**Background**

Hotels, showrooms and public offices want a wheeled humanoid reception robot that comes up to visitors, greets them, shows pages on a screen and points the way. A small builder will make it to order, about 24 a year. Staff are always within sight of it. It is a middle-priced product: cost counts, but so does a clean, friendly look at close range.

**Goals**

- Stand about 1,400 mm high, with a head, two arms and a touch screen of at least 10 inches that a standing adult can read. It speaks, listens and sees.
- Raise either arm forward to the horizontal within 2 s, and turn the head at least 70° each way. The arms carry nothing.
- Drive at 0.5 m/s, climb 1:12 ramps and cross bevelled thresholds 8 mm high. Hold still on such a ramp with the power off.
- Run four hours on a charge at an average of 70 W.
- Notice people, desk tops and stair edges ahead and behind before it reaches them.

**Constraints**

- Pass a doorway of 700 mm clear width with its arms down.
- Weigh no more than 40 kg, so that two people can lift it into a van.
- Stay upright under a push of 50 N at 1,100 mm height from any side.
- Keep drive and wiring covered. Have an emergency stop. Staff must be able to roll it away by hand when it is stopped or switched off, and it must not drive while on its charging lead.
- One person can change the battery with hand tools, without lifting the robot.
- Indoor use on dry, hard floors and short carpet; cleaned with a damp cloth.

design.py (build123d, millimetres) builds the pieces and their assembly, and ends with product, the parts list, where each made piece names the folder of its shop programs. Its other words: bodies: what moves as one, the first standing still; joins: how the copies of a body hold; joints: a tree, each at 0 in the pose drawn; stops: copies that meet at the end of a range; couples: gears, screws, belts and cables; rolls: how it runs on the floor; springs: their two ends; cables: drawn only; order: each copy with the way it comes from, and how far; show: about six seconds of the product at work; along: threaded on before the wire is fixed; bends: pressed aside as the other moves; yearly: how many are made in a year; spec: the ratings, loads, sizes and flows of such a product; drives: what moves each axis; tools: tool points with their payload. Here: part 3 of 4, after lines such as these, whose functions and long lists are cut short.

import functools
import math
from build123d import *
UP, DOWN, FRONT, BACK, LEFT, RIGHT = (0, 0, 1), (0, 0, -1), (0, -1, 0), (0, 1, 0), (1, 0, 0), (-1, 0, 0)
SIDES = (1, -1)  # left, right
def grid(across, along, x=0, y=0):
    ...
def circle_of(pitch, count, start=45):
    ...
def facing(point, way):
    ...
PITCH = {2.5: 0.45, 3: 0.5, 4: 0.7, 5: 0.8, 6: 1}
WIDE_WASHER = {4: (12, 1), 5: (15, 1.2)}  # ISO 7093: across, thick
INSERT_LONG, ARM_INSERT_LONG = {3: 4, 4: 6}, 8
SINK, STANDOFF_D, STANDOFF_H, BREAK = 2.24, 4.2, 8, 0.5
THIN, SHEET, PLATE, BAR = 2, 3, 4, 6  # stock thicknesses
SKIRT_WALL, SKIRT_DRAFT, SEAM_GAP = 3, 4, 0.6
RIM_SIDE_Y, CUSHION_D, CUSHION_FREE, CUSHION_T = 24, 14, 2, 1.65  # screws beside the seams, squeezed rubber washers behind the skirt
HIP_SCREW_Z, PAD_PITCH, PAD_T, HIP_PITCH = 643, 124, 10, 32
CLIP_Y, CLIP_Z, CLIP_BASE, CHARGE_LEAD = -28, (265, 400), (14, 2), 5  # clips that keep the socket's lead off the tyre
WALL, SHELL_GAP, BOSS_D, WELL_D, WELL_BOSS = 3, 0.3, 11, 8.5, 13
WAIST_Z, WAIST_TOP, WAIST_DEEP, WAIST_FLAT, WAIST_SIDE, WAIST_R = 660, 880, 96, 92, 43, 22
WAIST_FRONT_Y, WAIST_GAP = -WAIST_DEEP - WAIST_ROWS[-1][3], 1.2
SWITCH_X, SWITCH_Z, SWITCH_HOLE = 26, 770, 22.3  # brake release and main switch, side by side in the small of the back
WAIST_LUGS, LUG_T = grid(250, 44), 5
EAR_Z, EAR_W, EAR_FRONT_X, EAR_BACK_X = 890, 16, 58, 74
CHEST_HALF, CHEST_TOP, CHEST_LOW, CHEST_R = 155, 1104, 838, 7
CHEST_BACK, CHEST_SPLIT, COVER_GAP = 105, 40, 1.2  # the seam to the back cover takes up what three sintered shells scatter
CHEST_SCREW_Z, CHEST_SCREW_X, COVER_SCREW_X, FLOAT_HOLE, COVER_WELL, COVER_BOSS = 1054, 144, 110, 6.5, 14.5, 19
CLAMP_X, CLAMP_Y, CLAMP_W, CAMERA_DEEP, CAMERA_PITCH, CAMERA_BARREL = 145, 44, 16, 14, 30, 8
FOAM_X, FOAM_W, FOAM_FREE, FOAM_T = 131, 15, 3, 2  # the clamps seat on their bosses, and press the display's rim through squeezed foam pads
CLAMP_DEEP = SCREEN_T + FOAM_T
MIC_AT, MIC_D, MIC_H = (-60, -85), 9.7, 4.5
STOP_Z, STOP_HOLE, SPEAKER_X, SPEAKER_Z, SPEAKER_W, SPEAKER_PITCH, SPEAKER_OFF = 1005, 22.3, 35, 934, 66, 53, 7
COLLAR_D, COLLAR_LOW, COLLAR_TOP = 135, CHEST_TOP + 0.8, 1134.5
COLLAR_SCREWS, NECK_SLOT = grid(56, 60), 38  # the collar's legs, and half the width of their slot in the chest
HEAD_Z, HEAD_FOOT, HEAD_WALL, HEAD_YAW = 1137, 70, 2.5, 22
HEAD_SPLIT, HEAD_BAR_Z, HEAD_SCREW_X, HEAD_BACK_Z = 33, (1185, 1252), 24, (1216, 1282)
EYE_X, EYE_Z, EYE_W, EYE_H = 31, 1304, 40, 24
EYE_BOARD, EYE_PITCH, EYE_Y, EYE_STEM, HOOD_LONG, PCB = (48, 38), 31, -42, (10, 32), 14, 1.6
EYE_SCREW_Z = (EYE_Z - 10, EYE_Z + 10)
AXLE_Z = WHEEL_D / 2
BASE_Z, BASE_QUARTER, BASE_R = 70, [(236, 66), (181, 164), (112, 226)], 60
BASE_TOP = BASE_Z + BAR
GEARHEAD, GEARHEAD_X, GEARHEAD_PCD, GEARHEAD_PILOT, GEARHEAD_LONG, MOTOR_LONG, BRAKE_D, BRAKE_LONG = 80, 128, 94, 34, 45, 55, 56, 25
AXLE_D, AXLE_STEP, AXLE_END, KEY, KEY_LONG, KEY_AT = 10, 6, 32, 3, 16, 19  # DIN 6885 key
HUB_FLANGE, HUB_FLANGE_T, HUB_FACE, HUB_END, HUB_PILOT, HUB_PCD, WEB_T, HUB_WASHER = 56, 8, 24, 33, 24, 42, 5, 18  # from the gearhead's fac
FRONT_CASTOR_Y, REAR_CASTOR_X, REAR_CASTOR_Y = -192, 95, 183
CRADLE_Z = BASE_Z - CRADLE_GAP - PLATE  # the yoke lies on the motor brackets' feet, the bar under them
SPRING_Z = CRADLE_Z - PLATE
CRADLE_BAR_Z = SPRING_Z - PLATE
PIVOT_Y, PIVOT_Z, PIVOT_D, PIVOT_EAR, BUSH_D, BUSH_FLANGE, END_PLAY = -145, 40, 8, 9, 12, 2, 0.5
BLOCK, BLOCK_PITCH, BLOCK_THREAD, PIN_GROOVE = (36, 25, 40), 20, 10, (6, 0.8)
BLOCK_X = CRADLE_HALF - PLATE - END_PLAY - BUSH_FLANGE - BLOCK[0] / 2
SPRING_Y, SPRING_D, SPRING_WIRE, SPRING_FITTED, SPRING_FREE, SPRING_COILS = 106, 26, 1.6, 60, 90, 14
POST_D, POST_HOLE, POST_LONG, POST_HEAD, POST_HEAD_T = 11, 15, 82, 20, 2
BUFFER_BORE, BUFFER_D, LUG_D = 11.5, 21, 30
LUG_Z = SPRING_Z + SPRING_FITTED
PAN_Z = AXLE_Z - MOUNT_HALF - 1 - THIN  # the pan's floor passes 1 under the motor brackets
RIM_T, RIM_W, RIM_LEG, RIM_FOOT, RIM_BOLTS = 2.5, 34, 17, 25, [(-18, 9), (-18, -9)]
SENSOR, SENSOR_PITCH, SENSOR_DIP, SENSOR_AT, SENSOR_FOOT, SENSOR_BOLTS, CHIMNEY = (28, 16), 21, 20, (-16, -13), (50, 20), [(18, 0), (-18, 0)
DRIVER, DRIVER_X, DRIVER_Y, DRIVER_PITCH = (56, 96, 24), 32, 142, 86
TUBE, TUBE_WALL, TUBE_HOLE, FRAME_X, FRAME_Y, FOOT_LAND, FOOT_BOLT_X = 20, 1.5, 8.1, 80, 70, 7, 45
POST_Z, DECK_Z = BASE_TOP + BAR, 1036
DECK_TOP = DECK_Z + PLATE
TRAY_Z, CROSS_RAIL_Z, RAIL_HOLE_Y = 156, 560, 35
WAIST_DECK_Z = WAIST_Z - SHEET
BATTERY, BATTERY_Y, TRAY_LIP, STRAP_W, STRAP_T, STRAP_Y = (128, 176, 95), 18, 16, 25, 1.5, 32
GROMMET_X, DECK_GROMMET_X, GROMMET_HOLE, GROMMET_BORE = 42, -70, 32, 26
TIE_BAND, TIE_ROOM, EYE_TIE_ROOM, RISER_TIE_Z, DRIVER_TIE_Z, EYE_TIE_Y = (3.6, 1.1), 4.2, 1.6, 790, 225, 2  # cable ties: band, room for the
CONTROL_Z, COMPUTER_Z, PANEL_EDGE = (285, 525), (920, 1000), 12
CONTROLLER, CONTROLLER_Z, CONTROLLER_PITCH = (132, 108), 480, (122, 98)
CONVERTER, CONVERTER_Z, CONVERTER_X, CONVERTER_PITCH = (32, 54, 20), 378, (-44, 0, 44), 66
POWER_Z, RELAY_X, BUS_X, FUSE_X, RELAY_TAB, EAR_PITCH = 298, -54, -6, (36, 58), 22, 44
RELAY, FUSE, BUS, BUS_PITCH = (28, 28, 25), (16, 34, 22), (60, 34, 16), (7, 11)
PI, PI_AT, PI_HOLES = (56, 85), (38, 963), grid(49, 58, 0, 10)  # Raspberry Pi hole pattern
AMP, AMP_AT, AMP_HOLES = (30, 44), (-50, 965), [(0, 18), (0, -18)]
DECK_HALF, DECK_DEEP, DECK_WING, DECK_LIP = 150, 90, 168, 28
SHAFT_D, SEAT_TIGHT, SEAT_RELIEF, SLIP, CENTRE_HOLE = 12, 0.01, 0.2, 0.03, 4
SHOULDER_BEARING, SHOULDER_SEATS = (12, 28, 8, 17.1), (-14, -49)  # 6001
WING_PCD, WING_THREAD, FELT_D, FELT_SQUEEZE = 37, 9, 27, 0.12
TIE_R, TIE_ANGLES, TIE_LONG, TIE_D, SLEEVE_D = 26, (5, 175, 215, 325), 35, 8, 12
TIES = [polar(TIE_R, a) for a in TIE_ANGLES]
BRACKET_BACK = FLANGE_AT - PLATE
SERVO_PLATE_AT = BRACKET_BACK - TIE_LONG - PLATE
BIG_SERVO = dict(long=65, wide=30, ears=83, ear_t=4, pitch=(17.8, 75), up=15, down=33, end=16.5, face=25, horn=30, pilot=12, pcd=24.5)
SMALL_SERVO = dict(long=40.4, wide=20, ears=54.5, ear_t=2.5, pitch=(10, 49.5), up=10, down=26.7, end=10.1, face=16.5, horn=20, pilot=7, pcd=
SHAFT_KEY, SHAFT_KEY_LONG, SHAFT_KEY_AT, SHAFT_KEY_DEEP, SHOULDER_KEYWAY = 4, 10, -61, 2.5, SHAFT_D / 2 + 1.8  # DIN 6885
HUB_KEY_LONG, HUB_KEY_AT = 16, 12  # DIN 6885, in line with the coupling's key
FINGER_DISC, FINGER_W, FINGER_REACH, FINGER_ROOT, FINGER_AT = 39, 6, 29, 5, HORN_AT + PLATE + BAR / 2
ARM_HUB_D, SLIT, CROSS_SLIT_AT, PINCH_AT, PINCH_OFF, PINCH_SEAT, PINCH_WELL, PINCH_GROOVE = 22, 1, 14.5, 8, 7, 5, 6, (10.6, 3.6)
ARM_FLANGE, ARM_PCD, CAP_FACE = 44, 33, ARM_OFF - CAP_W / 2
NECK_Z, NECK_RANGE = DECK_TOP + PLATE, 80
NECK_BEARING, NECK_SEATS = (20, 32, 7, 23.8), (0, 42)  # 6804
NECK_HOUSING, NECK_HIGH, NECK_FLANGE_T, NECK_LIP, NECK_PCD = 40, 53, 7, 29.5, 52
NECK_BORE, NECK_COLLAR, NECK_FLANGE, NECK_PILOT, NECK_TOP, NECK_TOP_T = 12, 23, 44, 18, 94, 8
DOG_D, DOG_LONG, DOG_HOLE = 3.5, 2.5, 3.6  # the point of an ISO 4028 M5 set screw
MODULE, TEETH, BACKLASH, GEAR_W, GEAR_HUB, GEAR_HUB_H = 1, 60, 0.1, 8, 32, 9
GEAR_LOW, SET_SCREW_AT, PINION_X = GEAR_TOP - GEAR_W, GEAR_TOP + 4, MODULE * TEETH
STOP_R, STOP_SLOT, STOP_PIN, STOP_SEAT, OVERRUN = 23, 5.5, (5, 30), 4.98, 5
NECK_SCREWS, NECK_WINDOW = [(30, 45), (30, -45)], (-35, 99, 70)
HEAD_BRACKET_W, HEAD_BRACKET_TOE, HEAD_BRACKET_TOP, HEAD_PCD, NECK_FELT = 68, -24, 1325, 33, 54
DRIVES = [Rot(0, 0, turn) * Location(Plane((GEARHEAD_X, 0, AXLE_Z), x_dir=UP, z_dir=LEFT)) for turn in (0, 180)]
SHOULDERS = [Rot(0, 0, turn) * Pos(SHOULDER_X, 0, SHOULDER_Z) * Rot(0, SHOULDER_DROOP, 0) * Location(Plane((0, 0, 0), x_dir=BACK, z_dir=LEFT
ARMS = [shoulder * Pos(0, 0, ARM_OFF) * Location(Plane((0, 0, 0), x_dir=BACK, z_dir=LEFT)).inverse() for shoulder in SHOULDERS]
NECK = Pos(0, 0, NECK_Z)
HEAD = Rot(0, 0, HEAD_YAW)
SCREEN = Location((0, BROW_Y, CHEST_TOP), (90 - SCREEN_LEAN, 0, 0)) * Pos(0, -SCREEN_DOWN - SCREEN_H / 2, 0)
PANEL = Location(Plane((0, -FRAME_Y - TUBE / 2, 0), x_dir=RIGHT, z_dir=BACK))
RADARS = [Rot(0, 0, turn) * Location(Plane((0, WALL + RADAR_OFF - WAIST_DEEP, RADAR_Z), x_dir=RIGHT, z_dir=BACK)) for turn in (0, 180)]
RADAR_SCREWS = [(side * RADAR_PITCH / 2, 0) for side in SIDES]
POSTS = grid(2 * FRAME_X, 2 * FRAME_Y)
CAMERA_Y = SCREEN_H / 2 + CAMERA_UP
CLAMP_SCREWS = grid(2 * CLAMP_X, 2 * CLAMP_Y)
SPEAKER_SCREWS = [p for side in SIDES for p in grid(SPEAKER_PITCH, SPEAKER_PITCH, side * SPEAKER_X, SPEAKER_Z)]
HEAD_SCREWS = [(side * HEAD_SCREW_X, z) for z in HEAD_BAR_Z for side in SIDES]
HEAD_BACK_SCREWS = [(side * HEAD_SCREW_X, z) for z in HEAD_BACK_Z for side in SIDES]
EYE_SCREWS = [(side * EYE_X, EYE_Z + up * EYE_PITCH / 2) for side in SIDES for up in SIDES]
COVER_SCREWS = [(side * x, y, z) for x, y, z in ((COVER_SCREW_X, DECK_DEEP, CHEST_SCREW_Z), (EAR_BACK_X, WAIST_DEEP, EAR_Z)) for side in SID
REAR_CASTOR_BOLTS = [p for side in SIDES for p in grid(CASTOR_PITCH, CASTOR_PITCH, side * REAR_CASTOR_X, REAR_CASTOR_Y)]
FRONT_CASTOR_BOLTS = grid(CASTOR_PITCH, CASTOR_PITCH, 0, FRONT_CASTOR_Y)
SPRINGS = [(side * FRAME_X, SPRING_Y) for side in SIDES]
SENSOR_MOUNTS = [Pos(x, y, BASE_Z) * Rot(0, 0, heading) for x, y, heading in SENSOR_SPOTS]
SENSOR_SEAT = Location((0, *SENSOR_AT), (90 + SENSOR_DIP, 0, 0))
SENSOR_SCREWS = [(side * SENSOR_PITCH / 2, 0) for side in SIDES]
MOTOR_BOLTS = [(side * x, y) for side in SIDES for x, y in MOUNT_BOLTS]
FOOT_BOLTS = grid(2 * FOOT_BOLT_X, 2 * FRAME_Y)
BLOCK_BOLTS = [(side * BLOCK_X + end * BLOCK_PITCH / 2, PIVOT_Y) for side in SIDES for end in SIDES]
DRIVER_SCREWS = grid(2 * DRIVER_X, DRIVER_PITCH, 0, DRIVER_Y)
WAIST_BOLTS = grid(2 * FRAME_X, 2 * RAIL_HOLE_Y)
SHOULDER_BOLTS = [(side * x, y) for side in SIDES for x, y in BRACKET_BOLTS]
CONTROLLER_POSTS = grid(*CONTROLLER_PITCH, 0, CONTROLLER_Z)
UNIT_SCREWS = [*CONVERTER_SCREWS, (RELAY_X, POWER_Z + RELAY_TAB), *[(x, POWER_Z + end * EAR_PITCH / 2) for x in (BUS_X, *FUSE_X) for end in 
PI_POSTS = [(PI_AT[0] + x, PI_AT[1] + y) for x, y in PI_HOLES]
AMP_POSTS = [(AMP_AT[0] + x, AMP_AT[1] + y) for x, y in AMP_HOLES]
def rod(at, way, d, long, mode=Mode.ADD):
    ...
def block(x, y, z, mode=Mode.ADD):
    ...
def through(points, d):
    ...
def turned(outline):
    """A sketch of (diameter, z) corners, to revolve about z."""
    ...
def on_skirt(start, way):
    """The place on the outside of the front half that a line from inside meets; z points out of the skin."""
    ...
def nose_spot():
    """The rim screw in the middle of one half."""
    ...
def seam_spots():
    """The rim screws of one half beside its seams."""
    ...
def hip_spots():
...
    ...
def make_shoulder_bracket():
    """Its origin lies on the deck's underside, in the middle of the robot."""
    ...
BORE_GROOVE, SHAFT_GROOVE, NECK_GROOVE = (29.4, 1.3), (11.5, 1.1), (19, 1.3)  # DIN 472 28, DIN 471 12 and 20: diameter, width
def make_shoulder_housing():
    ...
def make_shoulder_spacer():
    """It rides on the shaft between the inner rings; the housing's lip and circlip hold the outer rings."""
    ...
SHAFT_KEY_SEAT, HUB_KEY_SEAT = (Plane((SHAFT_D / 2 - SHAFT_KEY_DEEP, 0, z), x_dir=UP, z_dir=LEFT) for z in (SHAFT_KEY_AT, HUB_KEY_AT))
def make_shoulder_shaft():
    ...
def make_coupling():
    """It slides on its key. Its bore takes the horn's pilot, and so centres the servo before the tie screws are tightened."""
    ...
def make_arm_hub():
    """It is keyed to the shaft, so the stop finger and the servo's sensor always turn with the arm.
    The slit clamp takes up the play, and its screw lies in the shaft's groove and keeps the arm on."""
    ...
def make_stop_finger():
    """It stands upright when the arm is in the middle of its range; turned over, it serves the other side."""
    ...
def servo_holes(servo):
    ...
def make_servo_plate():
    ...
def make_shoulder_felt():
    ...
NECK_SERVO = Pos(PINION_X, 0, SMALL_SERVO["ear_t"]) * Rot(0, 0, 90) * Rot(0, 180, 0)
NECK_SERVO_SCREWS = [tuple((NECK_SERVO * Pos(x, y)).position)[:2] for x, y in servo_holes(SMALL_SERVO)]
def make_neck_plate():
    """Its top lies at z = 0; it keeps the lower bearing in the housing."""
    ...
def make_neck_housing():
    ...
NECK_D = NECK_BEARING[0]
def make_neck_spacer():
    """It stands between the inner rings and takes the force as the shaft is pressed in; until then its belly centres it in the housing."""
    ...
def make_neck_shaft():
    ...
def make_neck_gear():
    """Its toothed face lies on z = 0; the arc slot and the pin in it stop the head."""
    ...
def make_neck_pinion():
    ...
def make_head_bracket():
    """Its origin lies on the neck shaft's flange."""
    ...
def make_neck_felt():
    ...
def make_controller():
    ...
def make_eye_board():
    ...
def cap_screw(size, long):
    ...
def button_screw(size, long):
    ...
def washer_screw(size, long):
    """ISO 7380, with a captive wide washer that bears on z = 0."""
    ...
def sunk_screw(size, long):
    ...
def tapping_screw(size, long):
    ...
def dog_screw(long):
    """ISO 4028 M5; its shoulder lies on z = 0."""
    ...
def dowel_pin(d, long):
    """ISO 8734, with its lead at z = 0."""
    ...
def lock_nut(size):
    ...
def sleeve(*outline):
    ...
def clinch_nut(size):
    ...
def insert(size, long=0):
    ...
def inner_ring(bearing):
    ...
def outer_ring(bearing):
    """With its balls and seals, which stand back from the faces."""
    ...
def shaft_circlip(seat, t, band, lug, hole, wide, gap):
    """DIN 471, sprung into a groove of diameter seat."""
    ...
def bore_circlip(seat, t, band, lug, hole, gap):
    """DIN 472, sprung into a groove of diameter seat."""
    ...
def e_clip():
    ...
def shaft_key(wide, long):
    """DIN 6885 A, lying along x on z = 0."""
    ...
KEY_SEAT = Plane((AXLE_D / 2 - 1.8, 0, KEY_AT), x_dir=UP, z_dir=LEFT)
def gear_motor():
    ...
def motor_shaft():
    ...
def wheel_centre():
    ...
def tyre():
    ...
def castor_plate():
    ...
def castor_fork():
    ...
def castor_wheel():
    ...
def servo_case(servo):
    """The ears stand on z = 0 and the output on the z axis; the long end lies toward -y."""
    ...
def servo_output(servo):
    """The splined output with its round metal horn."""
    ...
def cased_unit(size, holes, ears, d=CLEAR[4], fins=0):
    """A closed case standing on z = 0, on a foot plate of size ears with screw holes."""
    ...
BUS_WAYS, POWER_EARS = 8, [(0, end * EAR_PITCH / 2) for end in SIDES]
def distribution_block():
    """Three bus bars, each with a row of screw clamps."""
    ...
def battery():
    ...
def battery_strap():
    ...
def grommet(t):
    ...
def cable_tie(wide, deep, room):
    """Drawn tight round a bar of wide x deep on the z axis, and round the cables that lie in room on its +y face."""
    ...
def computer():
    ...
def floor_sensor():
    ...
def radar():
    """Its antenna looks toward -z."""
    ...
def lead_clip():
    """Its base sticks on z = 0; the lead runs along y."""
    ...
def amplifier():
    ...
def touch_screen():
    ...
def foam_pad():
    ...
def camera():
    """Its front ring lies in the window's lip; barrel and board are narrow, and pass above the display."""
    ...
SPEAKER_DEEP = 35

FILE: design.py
def speaker():
    """Its front lies on z = 0."""
    with BuildPart() as unit:
        with BuildSketch():
            RectangleRounded(SPEAKER_W, SPEAKER_W, 7)
        extrude(amount=-THIN)
        revolve(turned([(0, -THIN), (60, -THIN), (40, -21), (45, -21), (45, -SPEAKER_DEEP), (0, -SPEAKER_DEEP)]), Axis.Z)
        revolve(turned([(0, 0), (55, 0), (18, -13), (0, -9)]), Axis.Z, mode=Mode.SUBTRACT)
        through(grid(SPEAKER_PITCH, SPEAKER_PITCH), 3.6)
    return unit.part


def stop_button():
    return sleeve((0, -13), (22, -13), (22, 0), (29.5, 0), (29.5, 11), (0, 11))


def stop_head():
    with BuildPart() as head:
        rod((0, 0, 20), UP, 40, 19)
        fillet(head.edges().group_by(Axis.Z)[-1], 9)
        rod((0, 0, 11), UP, 18, 9)
    return head.part


STOP_DEEP, SWITCH_DEEP = 47, 26


def stop_contacts():
    with BuildPart() as contacts:
        block((-15, 15), (-15, 15), (-19, -13))
        block((-19, 19), (-10, 10), (-STOP_DEEP, -19))
    return contacts.part


def push_switch():
    with BuildPart() as switch:
        revolve(turned([(0, 8 - SWITCH_DEEP), (22, 8 - SWITCH_DEEP), (22, 0), (26, 0), (25, 2), (19, 2), (18, 4), (0, 4)]), Axis.Z)
        for side in SIDES:  # 6.3 mm tabs
            block((side * 6 - 0.4, side * 6 + 0.4), (-3.15, 3.15), (-SWITCH_DEEP, 8 - SWITCH_DEEP))
    return switch.part


@functools.cache
def panel_nut(thread, flats, high):
    with BuildPart() as nut:
        with BuildSketch():
            RegularPolygon(flats / 2, 6, major_radius=False)
            Circle(thread / 2, mode=Mode.SUBTRACT)
        extrude(amount=high)
    return nut.part


SOCKET_BACK, PLUG_LONG, SOCKET_SAG = 12, 40, 0.16  # the sag: how far the curved skirt stands off flange and nut


def charge_socket():
    """Its flange bears on z = 0 from below; its contacts are sunk in the floor of its cup."""
    return sleeve((0, -SOCKET_BACK), (10, -SOCKET_BACK), (10, -7.5), (16, -7.5), (16, -2.5), (19, -2.5), (19, 0), (16, 0), (16, 11.5), (13.2, 11.5), (13.2, 1), (0, 1))


def charge_plug():
    return sleeve((0, 1), (12.9, 1), (12.9, 11.5), (16, 11.5), (16, 26), (11, 32), (11, PLUG_LONG), (0, PLUG_LONG))


# ---- Places of the copies
def at_level(points, z, way=UP):
    return [facing((x, y, z), way) for x, y in points]


def on(places, points, z, way=UP):
    return [place * spot for place in places for spot in at_level(points, z, way)]


def upright(points, y, way):
    return [facing((x, y, z), way) for x, z in points]


AXIS = [(0, 0)]
TURNS = [Rot(0, 0, 0), Rot(0, 0, 180)]
BEHIND = TURNS[1]
CASTOR_SPOTS = [(0, FRONT_CASTOR_Y), *[(side * REAR_CASTOR_X, REAR_CASTOR_Y) for side in SIDES]]
CASTORS = [Pos(x, y, BASE_Z) * Rot(0, 0, -90) for x, y in CASTOR_SPOTS]
PIVOTS = [Location(Plane((side * BLOCK_X, PIVOT_Y, PIVOT_Z), x_dir=UP, z_dir=(side, 0, 0))) for side in SIDES]
PIVOT_PINS = [pivot * Pos(0, 0, (END_PLAY + PLATE) / 2) for pivot in PIVOTS]
SENSORS = [mount * SENSOR_SEAT for mount in SENSOR_MOUNTS]
MOTOR_BOLT_HEADS = [facing((x, y, (CRADLE_BAR_Z if y > 0 else SPRING_Z) - THIN), DOWN) for x, y in MOTOR_BOLTS]  # under the pan
BRACKETS = bracket_places([nose_spot()]) + bracket_places(seam_spots())
CLIPS = [on_skirt((0, CLIP_Y, z), RIGHT) * Pos(0, 0, -SKIRT_WALL - SOCKET_SAG) * Rot(0, 180, 0) for z in CLIP_Z]

PANEL_BOLTS = [(side * FRAME_X, z) for z in CONTROL_Z + COMPUTER_Z for side in SIDES]
BOARD_LEVEL = STANDOFF_H - THIN
PINION = NECK * Pos(PINION_X, 0, GEAR_LOW) * Rot(0, 0, 180 / TEETH - HEAD_YAW)
NECK_HORN = NECK * Pos(PINION_X, 0, SMALL_SERVO["ear_t"]) * Rot(0, 0, 180 / TEETH - HEAD_YAW) * Rot(0, 180, 0)
SERVOS = [shoulder * Pos(0, 0, SERVO_PLATE_AT - BIG_SERVO["ear_t"]) for shoulder in SHOULDERS]
EYES = [HEAD * Location(Plane((side * EYE_X, EYE_Y + PCB, EYE_Z), x_dir=LEFT, z_dir=FRONT)) for side in SIDES]
STOP = Location(Plane((0, CHEST_BACK, STOP_Z), x_dir=LEFT, z_dir=BACK))
SPEAKER_Y = CHEST_BACK - WALL - SPEAKER_OFF
SOCKET = socket_spot() * Pos(0, 0, -SKIRT_WALL - SOCKET_SAG)
RELEASE, SWITCH = (Location(Plane((side * SWITCH_X, WAIST_DEEP, SWITCH_Z), x_dir=LEFT, z_dir=BACK)) for side in SIDES)
SKIRT_SCREWS = [*[turn * spot for spots in ([nose_spot()], seam_spots()) for turn in TURNS for spot in spots], *[BEHIND * spot for spot in hip_spots()]]
CHEST_SCREWS = [(side * x, y, z, t) for x, y, z, t in ((CHEST_SCREW_X, -DECK_DEEP, CHEST_SCREW_Z, PLATE), (EAR_FRONT_X, WAIST_FRONT_Y, EAR_Z, WALL)) for side in SIDES]
PAD_SCREWS = [(side * PAD_PITCH / 2, HIP_SCREW_Z) for side in SIDES]
EYE_CARRIER_SCREWS = [(0, z) for z in EYE_SCREW_Z]
POST_TIES = [*[Pos(side * FRAME_X, -FRAME_Y, RISER_TIE_Z) for side in SIDES], *[Pos(x, y, DRIVER_TIE_Z) * Rot(0, 0, math.copysign(90, -x)) for x, y in POSTS]]

if __name__ == "__main__":
    post, side_rail, cross_rail, foot, post_cap, rim_bracket = make_post(), make_side_rail(), make_cross_rail(), make_frame_foot(), make_post_cap(), make_rim_bracket()
    motor_bracket, wheel_hub, seam_strip, screen_clamp, eye_board = make_motor_bracket(), make_wheel_hub(), make_seam_strip(), make_screen_clamp(), make_eye_board()
    shoulder_bracket, housing, spacer, shaft, coupling = make_shoulder_bracket(), make_shoulder_housing(), make_shoulder_spacer(), make_shoulder_shaft(), make_coupling()
    finger, servo_plate, arm_hub, arm_cap, arm_blade = make_stop_finger(), make_servo_plate(), make_arm_hub(), make_arm_cap(), make_arm_blade()
    nose_bracket, pivot_block, pivot_pin, spring_post, lug, sensor_mount = make_nose_bracket(), make_pivot_block(), make_pivot_pin(), make_spring_post(), make_spring_lug(), make_sensor_mount()
    motor, axle, key, centre, rubber, strap, loudspeaker = gear_motor(), motor_shaft(), shaft_key(KEY, KEY_LONG), wheel_centre(), tyre(), battery_strap(), speaker()
    swivel, fork, roller, big_case, big_output = castor_plate(), castor_fork(), castor_wheel(), servo_case(BIG_SERVO), servo_output(BIG_SERVO)
    driver = cased_unit((DRIVER[0], DRIVER[1] - 22, DRIVER[2]), [(0, end * DRIVER_PITCH / 2) for end in SIDES], DRIVER[:2], fins=7)
    converter = cased_unit(CONVERTER, [(0, end * CONVERTER_PITCH / 2) for end in SIDES], (14, CONVERTER_PITCH + 9), fins=4)
    fuse_holder = cased_unit(FUSE, POWER_EARS, (14, EAR_PITCH + 9))
    assembly = Compound(children=[
        Pos(0, 0, BASE_Z) * make_base_plate(),  # Base plate-1
        *[at * nose_bracket for at in BRACKETS[:2]],  # Nose bracket
        *[at * rim_bracket for at in BRACKETS[2:]],  # Rim bracket
        *[at * Location(rim_screw_seat()) * Rot(180, 0, 0) * Pos(0, 0, RIM_T) * clinch_nut(5) for at in BRACKETS],  # Rim clinch nut
        *[at * button_screw(5, 8) for at in rim_bolt_places()],  # Rim bracket screw
        *[at * swivel for at in CASTORS],  # Castor plate
        *[at * fork for at in CASTORS],  # Castor fork
        *[at * roller for at in CASTORS],  # Castor wheel
        *[at * button_screw(6, 16) for at in at_level(REAR_CASTOR_BOLTS, BASE_Z - THIN, DOWN)],  # Rear castor bolt
        *[at * lock_nut(6) for at in at_level(REAR_CASTOR_BOLTS, BASE_TOP)],  # Rear castor nut
        *[at * button_screw(6, 16) for at in at_level(FRONT_CASTOR_BOLTS, BASE_Z - THIN, DOWN)],  # Front castor bolt
        *[at * lock_nut(6) for at in at_level(FRONT_CASTOR_BOLTS, BASE_TOP)],  # Front castor nut
        *[at * sensor_mount for at in SENSOR_MOUNTS],  # Sensor mount
        *[at * button_screw(4, 8) for at in on(SENSOR_MOUNTS, SENSOR_BOLTS, -WALL, DOWN)],  # Sensor mount screw
        *[at * floor_sensor() for at in SENSORS],  # Floor sensor
        *[at * tapping_screw(2.2, 6.5) for at in on(SENSORS, SENSOR_SCREWS, PCB)],  # Sensor screw
        *[Pos(at.position) * pivot_block for at in PIVOTS],  # Pivot block
        *[at * Rot(turn, 0, 0) * Pos(0, 0, BLOCK[0] / 2) * sleeve((PIVOT_D, -10), (BUSH_D + 0.04, -10), (BUSH_D + 0.04, 0), (16, 0), (16, BUSH_FLANGE), (PIVOT_D, BUSH_FLANGE)) for at in PIVOTS for turn in (0, 180)],  # Pivot bush
        *[at * cap_screw(6, 14) for at in at_level(BLOCK_BOLTS, BASE_TOP)],  # Pivot block screw
        *[at * pivot_pin for at in PIVOT_PINS],  # Pivot pin
        *[at * Rot(turn, 0, 0) * Pos(0, 0, PIN_GRIP + 0.05) * e_clip() for at in PIVOT_PINS for turn in (0, 180)],  # Pivot clip
        Pos(0, 0, CRADLE_Z + PLATE) * make_cradle_yoke(),  # Cradle yoke-1
        Pos(0, 0, CRADLE_BAR_Z) * make_cradle_bar(),  # Cradle bar-1
        Pos(0, 0, PAN_Z) * make_cradle_pan(),  # Cradle pan-1
        *[at * make_cradle_spring() for at in at_level(SPRINGS, SPRING_Z)],  # Cradle spring
        *[at * tube(BUFFER_BORE, BUFFER_D, SPRING_FITTED) for at in at_level(SPRINGS, SPRING_Z)],  # Cradle buffer
        *[at * spring_post for at in at_level(SPRINGS, LUG_Z, DOWN)],  # Spring post
        *[at * cap_screw(6, 90) for at in at_level(SPRINGS, LUG_Z - POST_LONG - POST_HEAD_T, DOWN)],  # Spring bolt
        *[at * motor for at in DRIVES],  # Wheel motor
        *[at * axle for at in DRIVES],  # Wheel motor shaft
        *[turn * Pos(GEARHEAD_X, 0, AXLE_Z) * motor_bracket for turn in TURNS],  # Motor bracket
        *[at * button_screw(5, 14) for at in on(DRIVES, circle_of(GEARHEAD_PCD, 4), PLATE)],  # Gearhead screw
        *[at * Location(KEY_SEAT) * key for at in DRIVES],  # Wheel key
        *[at * wheel_hub for at in DRIVES],  # Wheel hub
        *[at * make_hub_washer() for at in on(DRIVES, AXIS, HUB_END)],  # Hub washer
        *[at * cap_screw(4, 12) for at in on(DRIVES, AXIS, HUB_END + PLATE)],  # Hub screw
        *[at * centre for at in DRIVES],  # Wheel centre
        *[at * rubber for at in DRIVES],  # Tyre
        *[at * cap_screw(5, 12) for at in on(DRIVES, circle_of(HUB_PCD, 4), HUB_FACE + WEB_T)],  # Wheel screw
        *[at * cap_screw(6, 20) for at in MOTOR_BOLT_HEADS],  # Motor bracket bolt
        *[at * lock_nut(6) for at in on(MOTOR_BOLT_HEADS, AXIS, -2 * PLATE - THIN, DOWN)],  # Motor bracket nut
        *[Pos(side * DRIVER_X, DRIVER_Y, BASE_TOP) * driver for side in SIDES],  # Motor driver
        *[at * button_screw(4, 8) for at in at_level(DRIVER_SCREWS, BASE_TOP + THIN)],  # Driver screw
        *[Pos(0, side * FRAME_Y, BASE_TOP) * foot for side in SIDES],  # Frame foot
        *[Pos(x, y, POST_Z) * post for x, y in POSTS],  # Post
        *[Location(Plane((side * FRAME_X, TUBE / 2 - FRAME_Y, z - TUBE / 2), x_dir=LEFT, z_dir=BACK)) * side_rail for z in (TRAY_Z, WAIST_DECK_Z) for side in SIDES],  # Side rail
        *[Location(Plane((TUBE / 2 - FRAME_X, side * FRAME_Y, CROSS_RAIL_Z), x_dir=BACK, z_dir=LEFT)) * cross_rail for side in SIDES],  # Cross rail
        *[Pos(x, y, DECK_Z - BAR) * post_cap for x, y in POSTS],  # Post cap
        *[Pos(x, y, LUG_Z) * lug for x, y in SPRINGS],  # Spring lug
        *[at * tube(5.3, 8, TUBE) for at in upright(PANEL_BOLTS, -FRAME_Y - TUBE / 2, BACK) + at_level(WAIST_BOLTS, WAIST_DECK_Z, DOWN)],  # Bolt sleeve
        Pos(0, 0, TRAY_Z) * make_battery_tray(),  # Battery tray-1
        *[at * sunk_screw(6, 12) for at in at_level(FOOT_BOLTS, BASE_Z, DOWN)],  # Frame bolt
        Pos(0, BATTERY_Y, TRAY_Z + THIN) * battery(),  # Battery-1
        *[Pos(0, side * STRAP_Y, TRAY_Z) * strap for side in SIDES],  # Battery strap
        PANEL * make_control_panel(),  # Control panel-1
        PANEL * make_computer_panel(),  # Computer panel-1
        *[at * button_screw(5, 30) for at in upright(PANEL_BOLTS, -FRAME_Y - TUBE / 2 - THIN, FRONT)],  # Panel bolt
        *[at * lock_nut(5) for at in upright(PANEL_BOLTS, -FRAME_Y + TUBE / 2, BACK)],  # Panel nut
        *[at * tube(3, STANDOFF_D, STANDOFF_H) for at in on([PANEL], CONTROLLER_POSTS, -THIN)],  # Controller standoff
        PANEL * Pos(0, CONTROLLER_Z, BOARD_LEVEL) * make_controller(),  # Controller-1
        *[at * cap_screw(3, 6) for at in on([PANEL], CONTROLLER_POSTS, BOARD_LEVEL + PCB)],  # Controller screw
        PANEL * Pos(CONVERTER_X[0], CONVERTER_Z) * converter,  # Servo converter-1
        PANEL * Pos(CONVERTER_X[1], CONVERTER_Z) * converter,  # Screen converter-1
        PANEL * Pos(CONVERTER_X[2], CONVERTER_Z) * converter,  # Computer converter-1
        PANEL * Pos(RELAY_X, POWER_Z) * cased_unit(RELAY, [(0, RELAY_TAB)], (14, RELAY_TAB + 10)),  # Drive relay-1
        PANEL * Pos(FUSE_X[0], POWER_Z) * fuse_holder,  # Main fuse-1
        PANEL * Pos(FUSE_X[1], POWER_Z) * fuse_holder,  # Charge fuse-1
        PANEL * Pos(BUS_X, POWER_Z) * distribution_block(),  # Distribution block-1
        *[at * clinch_nut(4) for at in on([PANEL], UNIT_SCREWS, -THIN, DOWN)],  # Unit clinch nut
        *[at * button_screw(4, 8) for at in on([PANEL], UNIT_SCREWS, THIN)],  # Unit screw
        *[at * cable_tie(TUBE, TUBE, TIE_ROOM) for at in POST_TIES],  # Post tie
        *[at * tube(2.5, STANDOFF_D, STANDOFF_H) for at in on([PANEL], PI_POSTS + AMP_POSTS, -THIN)],  # Computer standoff
        PANEL * Pos(*PI_AT, BOARD_LEVEL) * computer(),  # Computer-1
        PANEL * Pos(*AMP_AT, BOARD_LEVEL) * amplifier(),  # Amplifier-1
        *[at * cap_screw(2.5, 6) for at in on([PANEL], PI_POSTS + AMP_POSTS, BOARD_LEVEL + PCB)],  # Computer screw
        Pos(0, 0, WAIST_DECK_Z) * make_waist_deck(),  # Waist deck-1
        *[at * clinch_nut(4) for at in at_level(WAIST_LUGS, WAIST_DECK_Z, DOWN)],  # Waist clinch nut
        *[facing((side * HIP_PITCH / 2, WAIST_LIP_Y[1] - SHEET, HIP_SCREW_Z), FRONT) * clinch_nut(5) for side in SIDES],  # Hip clinch nut
        *[Pos(side * GROMMET_X, 0, WAIST_DECK_Z) * grommet(SHEET) for side in SIDES],  # Grommet
        *[at * button_screw(5, 30) for at in at_level(WAIST_BOLTS, WAIST_Z)],  # Waist deck bolt
        *[at * lock_nut(5) for at in at_level(WAIST_BOLTS, WAIST_DECK_Z - TUBE, DOWN)],  # Waist deck nut
        Location() * make_waist(),  # Waist-1
        *[facing((x, y, z), BACK) * insert(4) for x, y, z in COVER_SCREWS[2:]],  # Waist insert
        *[at * button_screw(4, 12) for at in at_level(WAIST_LUGS, WAIST_Z + LUG_T)],  # Waist screw
        Pos(0, 0, DECK_Z) * make_shoulder_deck(),  # Shoulder deck-1
        *[at * clinch_nut(5) for at in at_level(NECK_SCREWS, DECK_Z, DOWN)],  # Neck clinch nut
        *[facing((x, y - PLATE, z), FRONT) * clinch_nut(4) for x, y, z in COVER_SCREWS[:2]],  # Cover clinch nut
        Pos(DECK_GROMMET_X, 0, DECK_Z) * grommet(PLATE),  # Deck grommet-1
        *[at * button_screw(6, 12) for at in at_level(POSTS, DECK_TOP)],  # Deck screw
        *[turn * Pos(0, 0, DECK_Z) * shoulder_bracket for turn in TURNS],  # Shoulder bracket
        *[at * button_screw(5, 10) for at in at_level(SHOULDER_BOLTS, DECK_TOP)],  # Shoulder bolt
        *[at * housing for at in SHOULDERS],  # Shoulder housing
        *[at * Pos(0, 0, z) * inner_ring(SHOULDER_BEARING) for at in SHOULDERS for z in SHOULDER_SEATS],  # Shoulder bearing inner
        *[at * Pos(0, 0, z) * outer_ring(SHOULDER_BEARING) for at in SHOULDERS for z in SHOULDER_SEATS],  # Shoulder bearing outer
        *[at * Pos(0, 0, SHOULDER_SEATS[1] + SHOULDER_BEARING[2]) * spacer for at in SHOULDERS],  # Shoulder spacer
        *[at * Pos(0, 0, SHOULDER_SEATS[1] - 1.25) * bore_circlip(BORE_GROOVE[0], 1.2, 2.9, 4.8, 2, 5.4) for at in SHOULDERS],  # Shoulder bore circlip
        *[at * shaft for at in SHOULDERS],  # Shoulder shaft
        *[at * Pos(0, 0, SHOULDER_SEATS[1] - 1.05) * shaft_circlip(SHAFT_GROOVE[0], 1, 1.8, 3.3, 1.7, 3.4, 3.3) for at in SHOULDERS],  # Shoulder shaft circlip
        *[at * coupling for at in SHOULDERS],  # Coupling
        *[at * Location(SHAFT_KEY_SEAT) * shaft_key(SHAFT_KEY, SHAFT_KEY_LONG) for at in SHOULDERS],  # Coupling key
        *[at * Pos(0, 0, FINGER_AT) * Rot(0, turn, 0) * finger for at, turn in zip(SHOULDERS, (0, 180))],  # Stop finger
        *[at * cap_screw(3, 14) for at in on(SHOULDERS, circle_of(BIG_SERVO["pcd"], 4), FINGER_AT + BAR / 2)],  # Horn screw
        *[at * big_case for at in SERVOS],  # Shoulder servo
        *[at * big_output for at in SERVOS],  # Shoulder servo horn
        *[at * Pos(0, 0, SERVO_PLATE_AT) * servo_plate for at in SHOULDERS],  # Servo plate
        *[at * button_screw(4, 8) for at in on(SERVOS, servo_holes(BIG_SERVO), 0, DOWN)],  # Shoulder servo screw
        *[at * tube(4.3, TIE_D, TIE_LONG) for at in on(SHOULDERS, TIES, BRACKET_BACK - TIE_LONG)],  # Tie spacer
        *[at * tube(TIE_D - 0.3, SLEEVE_D, 10) for at in on(SHOULDERS, TIES[:2], FINGER_AT - 5)],  # Stop sleeve
        *[at * cap_screw(4, 50) for at in on(SHOULDERS, TIES, SERVO_PLATE_AT, DOWN)],  # Tie screw
        NECK * make_neck_plate(),  # Neck plate-1
        *[at * button_screw(5, 12) for at in at_level(NECK_SCREWS, NECK_Z)],  # Neck plate screw
        NECK * make_neck_housing(),  # Neck housing-1
        *[at * button_screw(4, 10) for at in on([NECK], circle_of(NECK_PCD, 4), -PLATE, DOWN)],  # Neck housing screw
        NECK * facing((-STOP_R, 0, NECK_FLANGE_T), DOWN) * dowel_pin(*STOP_PIN),  # Neck stop pin-1
        *[NECK * Pos(0, 0, z) * inner_ring(NECK_BEARING) for z in NECK_SEATS],  # Neck bearing inner
        *[NECK * Pos(0, 0, z) * outer_ring(NECK_BEARING) for z in NECK_SEATS],  # Neck bearing outer
        HEAD * NECK * Pos(0, 0, NECK_BEARING[2]) * make_neck_spacer(),  # Neck spacer-1
        HEAD * NECK * make_neck_shaft(),  # Neck shaft-1
        HEAD * NECK * Pos(0, 0, -1.25) * shaft_circlip(NECK_GROOVE[0], 1.2, 2.6, 4, 2, 4, 3.6),  # Neck circlip-1
        HEAD * NECK * Pos(0, 0, GEAR_LOW) * make_neck_gear(),  # Neck gear-1
        HEAD * NECK * facing((NECK_D / 2 - SLIP, 0, SET_SCREW_AT), LEFT) * dog_screw(8),  # Neck set screw-1
        NECK * NECK_SERVO * servo_case(SMALL_SERVO),  # Neck servo-1
        NECK_HORN * servo_output(SMALL_SERVO),  # Neck servo horn-1
        *[at * button_screw(4, 8) for at in on([NECK], NECK_SERVO_SCREWS, SMALL_SERVO["ear_t"])],  # Neck servo screw
        PINION * make_neck_pinion(),  # Neck pinion-1
        *[at * cap_screw(3, 12) for at in on([PINION], circle_of(SMALL_SERVO["pcd"], 4), 0, DOWN)],  # Pinion screw
        Location() * make_chest(),  # Chest-1
        *[facing((x, y, z), BACK) * insert(4) for x, y, z, _ in CHEST_SCREWS],  # Chest insert
        *[facing((x, y + t, z), BACK) * washer_screw(4, 10) for x, y, z, t in CHEST_SCREWS],  # Chest screw
        SCREEN * touch_screen(),  # Touch screen-1
        *[at * insert(3) for at in on([SCREEN], CLAMP_SCREWS, -CLAMP_DEEP, DOWN)],  # Screen insert
        *[SCREEN * Pos(0, side * CLAMP_Y, -CLAMP_DEEP - THIN) * screen_clamp for side in SIDES],  # Screen clamp
        *[SCREEN * Pos(end * FOAM_X, side * CLAMP_Y, -CLAMP_DEEP) * foam_pad() for side in SIDES for end in SIDES],  # Screen pad
        *[at * button_screw(3, 6) for at in on([SCREEN], CLAMP_SCREWS, -CLAMP_DEEP - THIN, DOWN)],  # Screen screw
        SCREEN * Pos(0, CAMERA_Y) * camera(),  # Camera-1
        *[at * tapping_screw(2.2, 6.5) for at in on([SCREEN], [(side * CAMERA_PITCH / 2, CAMERA_Y) for side in SIDES], -CAMERA_DEEP - PCB, DOWN)],  # Camera screw
        Pos(*MIC_AT, CHEST_TOP - WALL - MIC_H) * sleeve((0, 0), (MIC_D, 0), (MIC_D, MIC_H), (0, MIC_H)),  # Microphone-1
        Location() * make_left_shoulder_shell(),  # Left shoulder shell-1
        Location() * make_right_shoulder_shell(),  # Right shoulder shell-1
        *[at * sunk_screw(3, 10) for at in on(SHOULDERS, circle_of(WING_PCD, 3, 90), 0)],  # Shoulder shell screw
        *[at * make_shoulder_felt() for at in on(SHOULDERS, AXIS, -WALL)],  # Shoulder felt
        Location() * make_back_cover(),  # Back cover-1
        *[facing((x, y + WALL, z), BACK) * washer_screw(4, 10) for x, y, z in COVER_SCREWS[:2]],  # Upper cover screw
        *[facing((x, y + WALL, z), BACK) * washer_screw(4, 10) for x, y, z in COVER_SCREWS[2:]],  # Lower cover screw
        *[facing((side * SPEAKER_X, SPEAKER_Y, SPEAKER_Z), BACK) * loudspeaker for side in SIDES],  # Speaker
        *[at * tapping_screw(2.9, 9.5) for at in upright(SPEAKER_SCREWS, SPEAKER_Y - THIN, FRONT)],  # Speaker screw
        STOP * stop_button(),  # Emergency stop body-1
        STOP * stop_head(),  # Emergency stop head-1
        STOP * Pos(0, 0, -WALL - 6) * panel_nut(22, 26, 6),  # Emergency stop nut-1
        STOP * stop_contacts(),  # Emergency stop contacts-1
        Pos(0, 0, COLLAR_LOW) * make_collar(),  # Collar-1
        *[at * cap_screw(4, 8) for at in at_level(COLLAR_SCREWS, NECK_Z + WALL)],  # Collar screw
        Pos(0, 0, COLLAR_TOP - SHEET) * make_neck_felt(),  # Neck felt-1
        HEAD * NECK * Pos(0, 0, NECK_TOP) * make_head_bracket(),  # Head bracket-1
        *[HEAD * at * clinch_nut(4) for at in upright(HEAD_BACK_SCREWS, HEAD_SPLIT - SHEET, FRONT)],  # Head clinch nut
        *[at * cap_screw(4, 10) for at in on([HEAD * NECK], circle_of(HEAD_PCD, 4), NECK_TOP + SHEET)],  # Head bracket screw
        HEAD * make_eye_carrier(),  # Eye carrier-1
        *[HEAD * at * insert(4) for at in upright(EYE_CARRIER_SCREWS, HEAD_SPLIT - SHEET, BACK)],  # Eye carrier insert
        *[at * eye_board for at in EYES],  # Eye board
        *[HEAD * at * tapping_screw(2.2, 6.5) for at in upright(EYE_SCREWS, EYE_Y + PCB, BACK)],  # Eye board screw
        *[HEAD * at * button_screw(4, 8) for at in upright(EYE_CARRIER_SCREWS, HEAD_SPLIT, BACK)],  # Eye carrier screw
        HEAD * Location(Plane((0, EYE_TIE_Y, EYE_Z), x_dir=LEFT, z_dir=BACK)) * cable_tie(*EYE_STEM, EYE_TIE_ROOM),  # Eye tie-1
        HEAD * make_head_front(),  # Head front-1
        HEAD * make_visor(),  # Visor-1
        *[HEAD * at * insert(4) for at in upright(HEAD_SCREWS, HEAD_SPLIT - SHEET, BACK)],  # Head insert
        *[HEAD * at * button_screw(4, 8) for at in upright(HEAD_SCREWS, HEAD_SPLIT, BACK)],  # Head front screw
        HEAD * make_head_back(),  # Head back-1
        *[HEAD * at * cap_screw(4, 10) for at in upright(HEAD_BACK_SCREWS, HEAD_SPLIT + WALL, BACK)],  # Head back screw
        *[at * arm_cap for at in ARMS],  # Arm cap
        *[at * arm_blade for at in ARMS],  # Arm blade
        *[at * insert(4, ARM_INSERT_LONG) for at in on(SHOULDERS, circle_of(ARM_PCD, 4), CAP_FACE + PLATE, DOWN)],  # Arm insert
        *[at * arm_hub for at in SHOULDERS],  # Arm hub
        *[at * Location(HUB_KEY_SEAT) * shaft_key(SHAFT_KEY, HUB_KEY_LONG) for at in SHOULDERS],  # Arm key
        *[at * sunk_screw(4, 12) for at in on(SHOULDERS, circle_of(ARM_PCD, 4), CAP_FACE, DOWN)],  # Arm screw

        *[at * facing((-PINCH_OFF, PINCH_SEAT, PINCH_AT), BACK) * cap_screw(3, 12) for at in SHOULDERS],  # Pinch screw
        Location() * make_skirt_front(),  # Skirt front-1
        *[turn * seam_strip for turn in (TURNS[0], BEHIND)],  # Seam strip
        Pos(0, WAIST_LIP_Y[0] - PAD_T / 2, HIP_SCREW_Z) * make_skirt_pad(),  # Skirt pad-1
        *[at * insert(4) for at in upright(PAD_SCREWS, WAIST_LIP_Y[0], BACK)],  # Pad insert
        *[at * washer_screw(4, 10) for at in upright(PAD_SCREWS, WAIST_LIP_Y[0] + SHEET, BACK)],  # Pad screw
        BEHIND * make_skirt_back(),  # Skirt back-1
        *[at * Pos(0, 0, -SKIRT_WALL - CUSHION_T) * tube(5.3, CUSHION_D, CUSHION_FREE) for at in SKIRT_SCREWS],  # Skirt cushion
        *[at * button_screw(5, 10) for at in SKIRT_SCREWS[:2]],  # Skirt screw
        *[at * washer_screw(5, 12) for at in SKIRT_SCREWS[2:]],  # Skirt washer screw
        *[at * lead_clip() for at in CLIPS],  # Lead clip
        SWITCH * push_switch(),  # Main switch-1
        SWITCH * Pos(0, 0, -WALL - 3) * panel_nut(22, 26, 3),  # Main switch nut-1
        RELEASE * push_switch(),  # Brake release-1
        RELEASE * Pos(0, 0, -WALL - 3) * panel_nut(22, 26, 3),  # Brake release nut-1
        *[at * radar() for at in RADARS],  # Radar
        *[at * tapping_screw(2.2, 6.5) for at in on(RADARS, RADAR_SCREWS, PCB)],  # Radar screw
        SOCKET * charge_socket(),  # Charge socket-1
        SOCKET * Pos(0, 0, SKIRT_WALL + 2 * SOCKET_SAG) * panel_nut(16, 18, 2),  # Charge socket nut-1
        SOCKET * charge_plug(),  # Charge plug-1
    ])


# ---- Pieces
WHITE, STEEL, SHEET_ALU, BAR_ALU, FREE_STEEL = "#f3f6f6 paint", "mild steel S235", "aluminium 5052-H32", "aluminium 6061-T6", "free-cutting steel 11SMnPb30"
MADE = [  # material, finish, pieces
    ("ABS", WHITE, "Skirt front, Skirt back"),
    ("PA12", WHITE, "Waist, Chest, Back cover, Left shoulder shell, Right shoulder shell, Collar, Head front, Head back, Arm cap, Arm blade"),
    ("PA12", "white plastic", "Seam strip, Skirt pad"),
    ("PA12", "black paint", "Eye carrier, Sensor mount"),
    ("acrylic", "#0b0c10 plastic", "Visor"),
    (STEEL, "black paint", "Base plate, Nose bracket, Rim bracket, Motor bracket, Cradle yoke, Cradle bar, Frame foot, Post, Side rail, Cross rail, Post cap, Spring lug, Battery tray"),
    (STEEL, "zinc steel", "Hub washer, Control panel, Computer panel, Shoulder bracket, Servo plate, Stop finger, Neck plate"),
    (SHEET_ALU, "aluminium", "Waist deck, Shoulder deck, Head bracket, Screen clamp, Cradle pan"),
    (BAR_ALU, "aluminium", "Pivot block, Shoulder housing, Shoulder spacer, Neck housing, Neck spacer, Neck shaft, Neck gear, Spring post"),
    (FREE_STEEL, "blackened steel", "Wheel hub, Coupling, Arm hub"),
    ("steel C45", "blackened steel", "Shoulder shaft, Pivot pin"),
    ("spring steel", "spring steel", "Cradle spring"),
    ("acetal (POM)", "white plastic", "Neck pinion"),
    ("felt", "grey felt", "Shoulder felt, Neck felt"),
    ("FR4", "green", "Controller, Eye board"),
]
STANDARD = {
    "ISO4762 M2.5x6": "Computer screw", "ISO4762 M3x6": "Controller screw", "ISO4762 M3x12": "Pinion screw, Pinch screw", "ISO4762 M3x14": "Horn screw",
    "ISO4762 M4x8": "Collar screw", "ISO4762 M4x10": "Head bracket screw, Head back screw", "ISO4762 M4x12": "Hub screw", "ISO4762 M4x50": "Tie screw",
    "ISO4762 M5x12": "Wheel screw", "ISO4762 M6x14": "Pivot block screw", "ISO4762 M6x20": "Motor bracket bolt", "ISO4762 M6x90": "Spring bolt", "ISO10642 M6x12": "Frame bolt",
    "ISO7380 M3x6": "Screen screw", "ISO7380 M4x8": "Driver screw, Sensor mount screw, Unit screw, Neck servo screw, Shoulder servo screw, Eye carrier screw, Head front screw",
    "ISO7380 M4x10": "Neck housing screw", "ISO7380 M4x12": "Waist screw", "ISO7380 M5x8": "Rim bracket screw", "ISO7380 M5x10": "Skirt screw, Shoulder bolt", "ISO7380 M5x12": "Neck plate screw",
    "ISO7380 M5x14": "Gearhead screw", "ISO7380 M5x30": "Panel bolt, Waist deck bolt", "ISO7380 M6x12": "Deck screw", "ISO7380 M6x16": "Rear castor bolt, Front castor bolt",
    "ISO10642 M3x10": "Shoulder shell screw", "ISO10642 M4x12": "Arm screw", "TAPPING 2.2x6.5": "Camera screw, Eye board screw, Sensor screw, Radar screw", "TAPPING 2.9x9.5": "Speaker screw",
    "ISO7040 M5": "Panel nut, Waist deck nut", "ISO7040 M6": "Rear castor nut, Front castor nut, Motor bracket nut",
    "CLINCH M4": "Unit clinch nut, Waist clinch nut, Cover clinch nut, Head clinch nut", "CLINCH M5": "Rim clinch nut, Hip clinch nut, Neck clinch nut", "STANDOFF M3x8": "Controller standoff", "STANDOFF M2.5x8": "Computer standoff",
    "INSERT M3x4": "Screen insert", "INSERT M4x6": "Waist insert, Chest insert, Eye carrier insert, Head insert, Pad insert", "INSERT M4x8": "Arm insert", "DIN6799 6": "Pivot clip",
    "BEARING 6001": "Shoulder bearing inner, Shoulder bearing outer", "BEARING 6804": "Neck bearing inner, Neck bearing outer",
}


def thread(male, d, pitch, points, z0, z1):
    return [{"male": male, "d": d, "pitch": pitch, "from": [x, y, z0], "to": [x, y, z1]} for x, y in points]


def horn_threads(servo):
    return thread(False, 3, PITCH[3], circle_of(servo["pcd"], 4), servo["face"], servo["face"] - servo["ear_t"] - 0.5)


def unit(name, material, finish, grams, threads=None):
    return {"bought": name, "material": material, "finish": finish, "grams": grams, **({"threads": threads} if threads else {})}


def washer_screw_unit(size, long, finish, grams):
    across, t = WIDE_WASHER[size]
    return unit(f"button head screw M{size} x {long} with captive washer {across} x {t}", "steel", finish, grams, thread(True, size, PITCH[size], AXIS, 0, t - long))


GEAR_MOTOR = "brushless gear motor 80 mm, 24 V 60 W, 3000 rpm, gearbox 50:1, with Hall encoder and spring-applied brake 24 V 3 W, 0.05 N m"
WHEEL = "drive wheel 160 x 24, rubber on aluminium, bore 24, 4 holes on 42"
CASTOR = "swivel castor, top plate 60 x 60, 50 x 20 rubber, 40 kg"
SHOULDER_SERVO = "hobby servo large 160 g, digital, metal gears with overload clutch, sensor on the output, 6.8 V, 5.5 N m, with round horn"
HEAD_SERVO = "hobby servo standard 60 g, digital, 270 deg, 2 N m, with round horn"
STOP_BUTTON = "emergency stop mushroom button for a 22 mm hole, head 40, latching, two opening contacts, 24 V DC 6 A"
POWER_SWITCH = "latching push switch 22 mm, on-off, 30 V 20 A"
RELEASE_BUTTON = "momentary push switch 22 mm, one closing contact, 30 V 3 A"
ZIP_TIE = "nylon zip tie, 3.6 wide, drawn tight and cut off"
DC_SOCKET = "charging socket for a 16 mm hole with nut, 4 sunk female contacts, 48 V 7.5 A"
UNITS = {
    "Wheel motor": unit(GEAR_MOTOR, "aluminium", "dark grey paint", 2100, thread(False, 5, PITCH[5], circle_of(GEARHEAD_PCD, 4), 0, -14)),
    "Wheel motor shaft": unit(GEAR_MOTOR, "steel", "steel", 50, thread(False, 4, PITCH[4], AXIS, AXLE_END, AXLE_END - 11)),
    "Wheel key": unit("parallel key DIN6885 A 3 x 3 x 16, steel C45", "steel", "steel", 1),
    "Wheel centre": unit(WHEEL, "aluminium", "black paint", 250),
    "Tyre": unit(WHEEL, "rubber", "black rubber", 140),
    "Castor plate": unit(CASTOR, "zinc steel", "zinc steel", 86),
    "Castor fork": unit(CASTOR, "zinc steel", "zinc steel", 93),
    "Castor wheel": unit(CASTOR, "rubber", "dark grey rubber", 33),
    "Pivot bush": unit("flanged sintered bush 8 x 12 x 12, flange 16 x 2", "sintered bronze", "bronze", 6),
    "Cradle buffer": unit("cellular polyurethane buffer 11.5 x 21 x 60, 0.35 g/cm3, 60 N when pressed by 17", "foam", "#c9a85c foam", 5),
    "Motor driver": unit("brushless motor driver 24 V 8 A, input range 12 to 36, Hall inputs, enable input, overload output with adjustable threshold", "aluminium", "black paint", 190),
    "Battery": unit("LiFePO4 battery pack 25.6 V 12 Ah, with 25 A protection board and thermistor", "abs", "blue plastic", 3100),
    "Battery strap": unit("hook-and-loop strap 25 x 500", "fabric", "black fabric", 15),
    "Servo converter": unit("DC-DC converter 24 V to 6.8 V 15 A, input range 18 to 36, current limited, potted", "aluminium", "aluminium", 75),
    "Screen converter": unit("DC-DC converter 24 V to 12 V 5 A, input range 18 to 36, current limited, potted", "aluminium", "aluminium", 70),
    "Computer converter": unit("DC-DC converter 24 V to 5 V 5 A, input range 18 to 36, current limited, potted", "aluminium", "aluminium", 70),
    "Drive relay": unit("power relay, coil 12 V 80 ohm, contact 30 V 40 A, with bracket", "pa6", "black plastic", 35),
    "Main fuse": unit("blade fuse holder with 20 A fuse", "pa6", "black plastic", 20),
    "Charge fuse": unit("blade fuse holder with 5 A fuse", "pa6", "black plastic", 20),
    "Distribution block": unit("distribution block, 3 bus bars of 8 ways, 6 mm2, 63 A, finger safe", "pa6", "grey plastic", 85),
    "Post tie": unit(ZIP_TIE, "pa6", "black plastic", 0.5),
    "Eye tie": unit(ZIP_TIE, "pa6", "black plastic", 0.5),
    "Computer": unit("Raspberry Pi 4 single-board computer, 5 V 3 A", "FR4", "green", 55),
    "Amplifier": unit("USB audio amplifier module 12 V, 2 x 5 W, with microphone input", "FR4", "blue", 18),
    "Grommet": unit("rubber grommet for a 32 mm hole, 32 x 26, 3 mm panel", "rubber", "black rubber", 3),
    "Deck grommet": unit("rubber grommet for a 32 mm hole, 32 x 26, 4 mm panel", "rubber", "black rubber", 3),
    "Shoulder servo": unit(SHOULDER_SERVO, "aluminium", "#9c1c28 paint", 150),
    "Shoulder servo horn": unit(SHOULDER_SERVO, "aluminium", "aluminium", 12, horn_threads(BIG_SERVO)),
    "Neck servo": unit(HEAD_SERVO, "pa6, glass-filled", "black plastic", 58),
    "Neck servo horn": unit(HEAD_SERVO, "aluminium", "aluminium", 4, horn_threads(SMALL_SERVO)),
    "Shoulder bore circlip": unit("bore circlip DIN 472 28 x 1.2, groove 29.4 x 1.3", "spring steel", "blackened spring steel", 1.8),
    "Shoulder shaft circlip": unit("shaft circlip DIN 471 12 x 1, groove 11.5 x 1.1", "spring steel", "blackened spring steel", 0.5),
    "Neck circlip": unit("shaft circlip DIN 471 20 x 1.2, groove 19 x 1.3", "spring steel", "blackened spring steel", 1.3),
    "Coupling key": unit("parallel key DIN6885 A 4 x 4 x 10, steel C45", "steel", "steel", 1.1),
    "Arm key": unit("parallel key DIN6885 A 4 x 4 x 16, steel C45", "steel", "steel", 1.9),
    "Neck stop pin": unit("hardened dowel pin 5 m6 x 30, steel, ISO 8734", "hardened steel", "ground steel", 4.6),
    "Neck set screw": unit("set screw with dog point ISO 4028 M5 x 8, 45H", "steel", "blackened steel", 0.8, thread(True, 5, PITCH[5], AXIS, 0, 8 - DOG_LONG)),
    "Bolt sleeve": unit("plain steel spacer 5.3 x 8 x 20", "mild steel S235", "black paint", 4.4),
    "Tie spacer": unit("plain spacer 4.3 x 8 x 35, cold-drawn steel", "free-cutting steel 11SMnPb30", "zinc steel", 9.8),
    "Stop sleeve": unit("rubber sleeve 7.7 x 12 x 10, for an 8 mm post", "rubber", "black rubber", 0.8),
    "Touch screen": unit("open-frame touch display 11.6 inch, 1920 x 1080, picture 256 x 144, outline 278 x 168, HDMI and USB, 12 V 8 W", "aluminium", "#14171c plastic", 650),
    "Screen pad": unit("self-adhesive foam pad 15 x 15 x 3, cellular polyurethane, 0.3 g/cm3, 22 N when pressed by 1", "foam", "black foam", 0.2),
    "Camera": unit("USB camera module 1280 x 720 on a narrow board, 5 V", "abs", "black plastic", 10),
    "Microphone": unit("electret microphone 9.7 x 4.5 with screened lead", "aluminium", "aluminium", 0.7),
    "Speaker": unit("loudspeaker 2.5 inch, square frame 66 with rim gasket, 8 ohm, 5 W", "zinc steel", "dark grey paint", 138),
    "Emergency stop body": unit(STOP_BUTTON, "pa6", "yellow plastic", 14, thread(True, 22, 1.5, AXIS, -13, -0.5)),
    "Emergency stop head": unit(STOP_BUTTON, "pa6", "red plastic", 14),
    "Emergency stop nut": unit(STOP_BUTTON, "pa6", "grey plastic", 4, thread(False, 22, 1.5, AXIS, 0, 6)),
    "Emergency stop contacts": unit(STOP_BUTTON, "pa6", "grey plastic", 26),
    "Main switch": unit(POWER_SWITCH, "stainless steel", "stainless steel", 28, thread(True, 22, 1, AXIS, 8 - SWITCH_DEEP, -0.5)),
    "Main switch nut": unit(POWER_SWITCH, "brass", "nickel", 5, thread(False, 22, 1, AXIS, 0, 3)),
    "Brake release": unit(RELEASE_BUTTON, "stainless steel", "stainless steel", 24, thread(True, 22, 1, AXIS, 8 - SWITCH_DEEP, -0.5)),
    "Brake release nut": unit(RELEASE_BUTTON, "brass", "nickel", 5, thread(False, 22, 1, AXIS, 0, 3)),
    "Charge socket": unit(DC_SOCKET, "zinc alloy", "nickel", 12, thread(True, 16, 1, AXIS, 0, 11.5)),
    "Charge socket nut": unit(DC_SOCKET, "brass", "nickel", 1.4, thread(False, 16, 1, AXIS, 0, 2)),
    "Charge plug": unit("push-in charging plug that pulls free at 20 N, 4 pins, two of them bridged, on the lead of a 29.2 V 4 A charger", "zinc alloy", "nickel", 20),
    "Lead clip": unit("self-adhesive cable clip for 5 mm, base 14 x 14", "pa6", "white plastic", 0.6),
    "Floor sensor": unit("time-of-flight distance sensor module with its own processor, 8 x 8 zones over 60 deg, 3.5 m, I2C, 5 V 80 mA", "FR4", "black plastic", 4),
    "Radar": unit("60 GHz radar ranging module for use behind plastic, beam 65 x 53 deg, 0.1 to 7 m, I2C, 5 V 80 mA", "FR4", "green", 5),
    **dict.fromkeys(("Chest screw", "Upper cover screw", "Lower cover screw", "Pad screw"), washer_screw_unit(4, 10, "zinc steel", 2.2)),
    "Skirt washer screw": washer_screw_unit(5, 12, WHITE, 4.2),
    "Skirt cushion": unit("self-adhesive rubber washer 5.3 x 14 x 2", "rubber", "black rubber", 0.3),
}
PIECES = {name: {"folder": name.lower().replace(" ", "_"), "material": material, "finish": finish} for material, finish, names in MADE for name in names.split(", ")}
PIECES |= {name: {"bought": standard} for standard, names in STANDARD.items() for name in names.split(", ")} | UNITS
PIECES["Skirt screw"]["finish"] = "blackened steel"
for clip in ("Shoulder bore circlip", "Shoulder shaft circlip", "Neck circlip", "Post tie", "Eye tie"):
    PIECES[clip]["flexible"] = True


# ---- Bodies, joins and order
def copies(name, count, first=1):
    return [f"{name}-{first + k}" for k in range(count)]


def ones(names, k=0):
    return [f"{name}-{k + 1}" for name in names.split(", ")]


def batch(name, count, k):
    """The copies that belong to the k-th of several equal modules."""
    return copies(name, count, k * count + 1)


def joined(many, host, how):
    return [[copy, host, how] for copy in many]


def put(what, way, travel=40):
    return {"put": [what] if isinstance(what, str) else what, "from": list(way), "travel": travel}


def group(name, first, *steps):
    return {"group": name, "steps": [{"put": [first] if isinstance(first, str) else first}, *steps]}


def way(place, local=UP):
    return Plane(place).from_local_coords(local) - place.position


def point(place, x=0, y=0, z=0):
    return Plane(place).from_local_coords((x, y, z))


HANDS = ("left", "right")
CASTOR_NAMES = ("front castor", "left castor", "right castor")
BRACKET_COPIES = copies("Nose bracket", 2) + copies("Rim bracket", 4)
BODIES = {"frame": []}
for k, hand in enumerate(HANDS):
    BODIES[f"{hand} wheel"] = ones("Wheel motor shaft, Wheel key, Wheel hub, Hub washer, Hub screw, Wheel centre, Tyre", k) + batch("Wheel screw", 4, k)
    BODIES[f"{hand} arm"] = (ones("Arm cap, Arm blade, Arm hub, Arm key, Pinch screw, Shoulder shaft, Shoulder spacer, Shoulder shaft circlip, Coupling, Coupling key, Stop finger, Shoulder servo horn", k)
                             + batch("Arm insert", 4, k) + batch("Arm screw", 4, k) + batch("Horn screw", 4, k) + batch("Shoulder bearing inner", 2, k))
BODIES["head"] = (ones("Head front, Head back, Visor, Head bracket, Eye carrier, Eye tie, Neck shaft, Neck spacer, Neck circlip, Neck gear, Neck set screw")
                  + [copy for name in ("Neck bearing inner", "Eye carrier insert", "Eye carrier screw", "Eye board") for copy in copies(name, 2)]
                  + [copy for name in ("Head clinch nut", "Head bracket screw", "Eye board screw", "Head insert", "Head front screw", "Head back screw") for copy in copies(name, 4)])
BODIES["neck pinion"] = ones("Neck pinion, Neck servo horn") + copies("Pinion screw", 4)
BODIES["cradle"] = (ones("Cradle yoke, Cradle bar, Cradle pan") + [copy for name in ("Wheel motor", "Motor bracket", "Pivot pin") for copy in copies(name, 2)] + copies("Pivot clip", 4)
                    + [copy for name in ("Gearhead screw", "Motor bracket bolt", "Motor bracket nut") for copy in copies(name, 8)])
BODIES["charge plug"] = ones("Charge plug")
for k, name in enumerate(CASTOR_NAMES):
    BODIES[f"{name} fork"], BODIES[f"{name} wheel"] = ones("Castor fork", k), ones("Castor wheel", k)
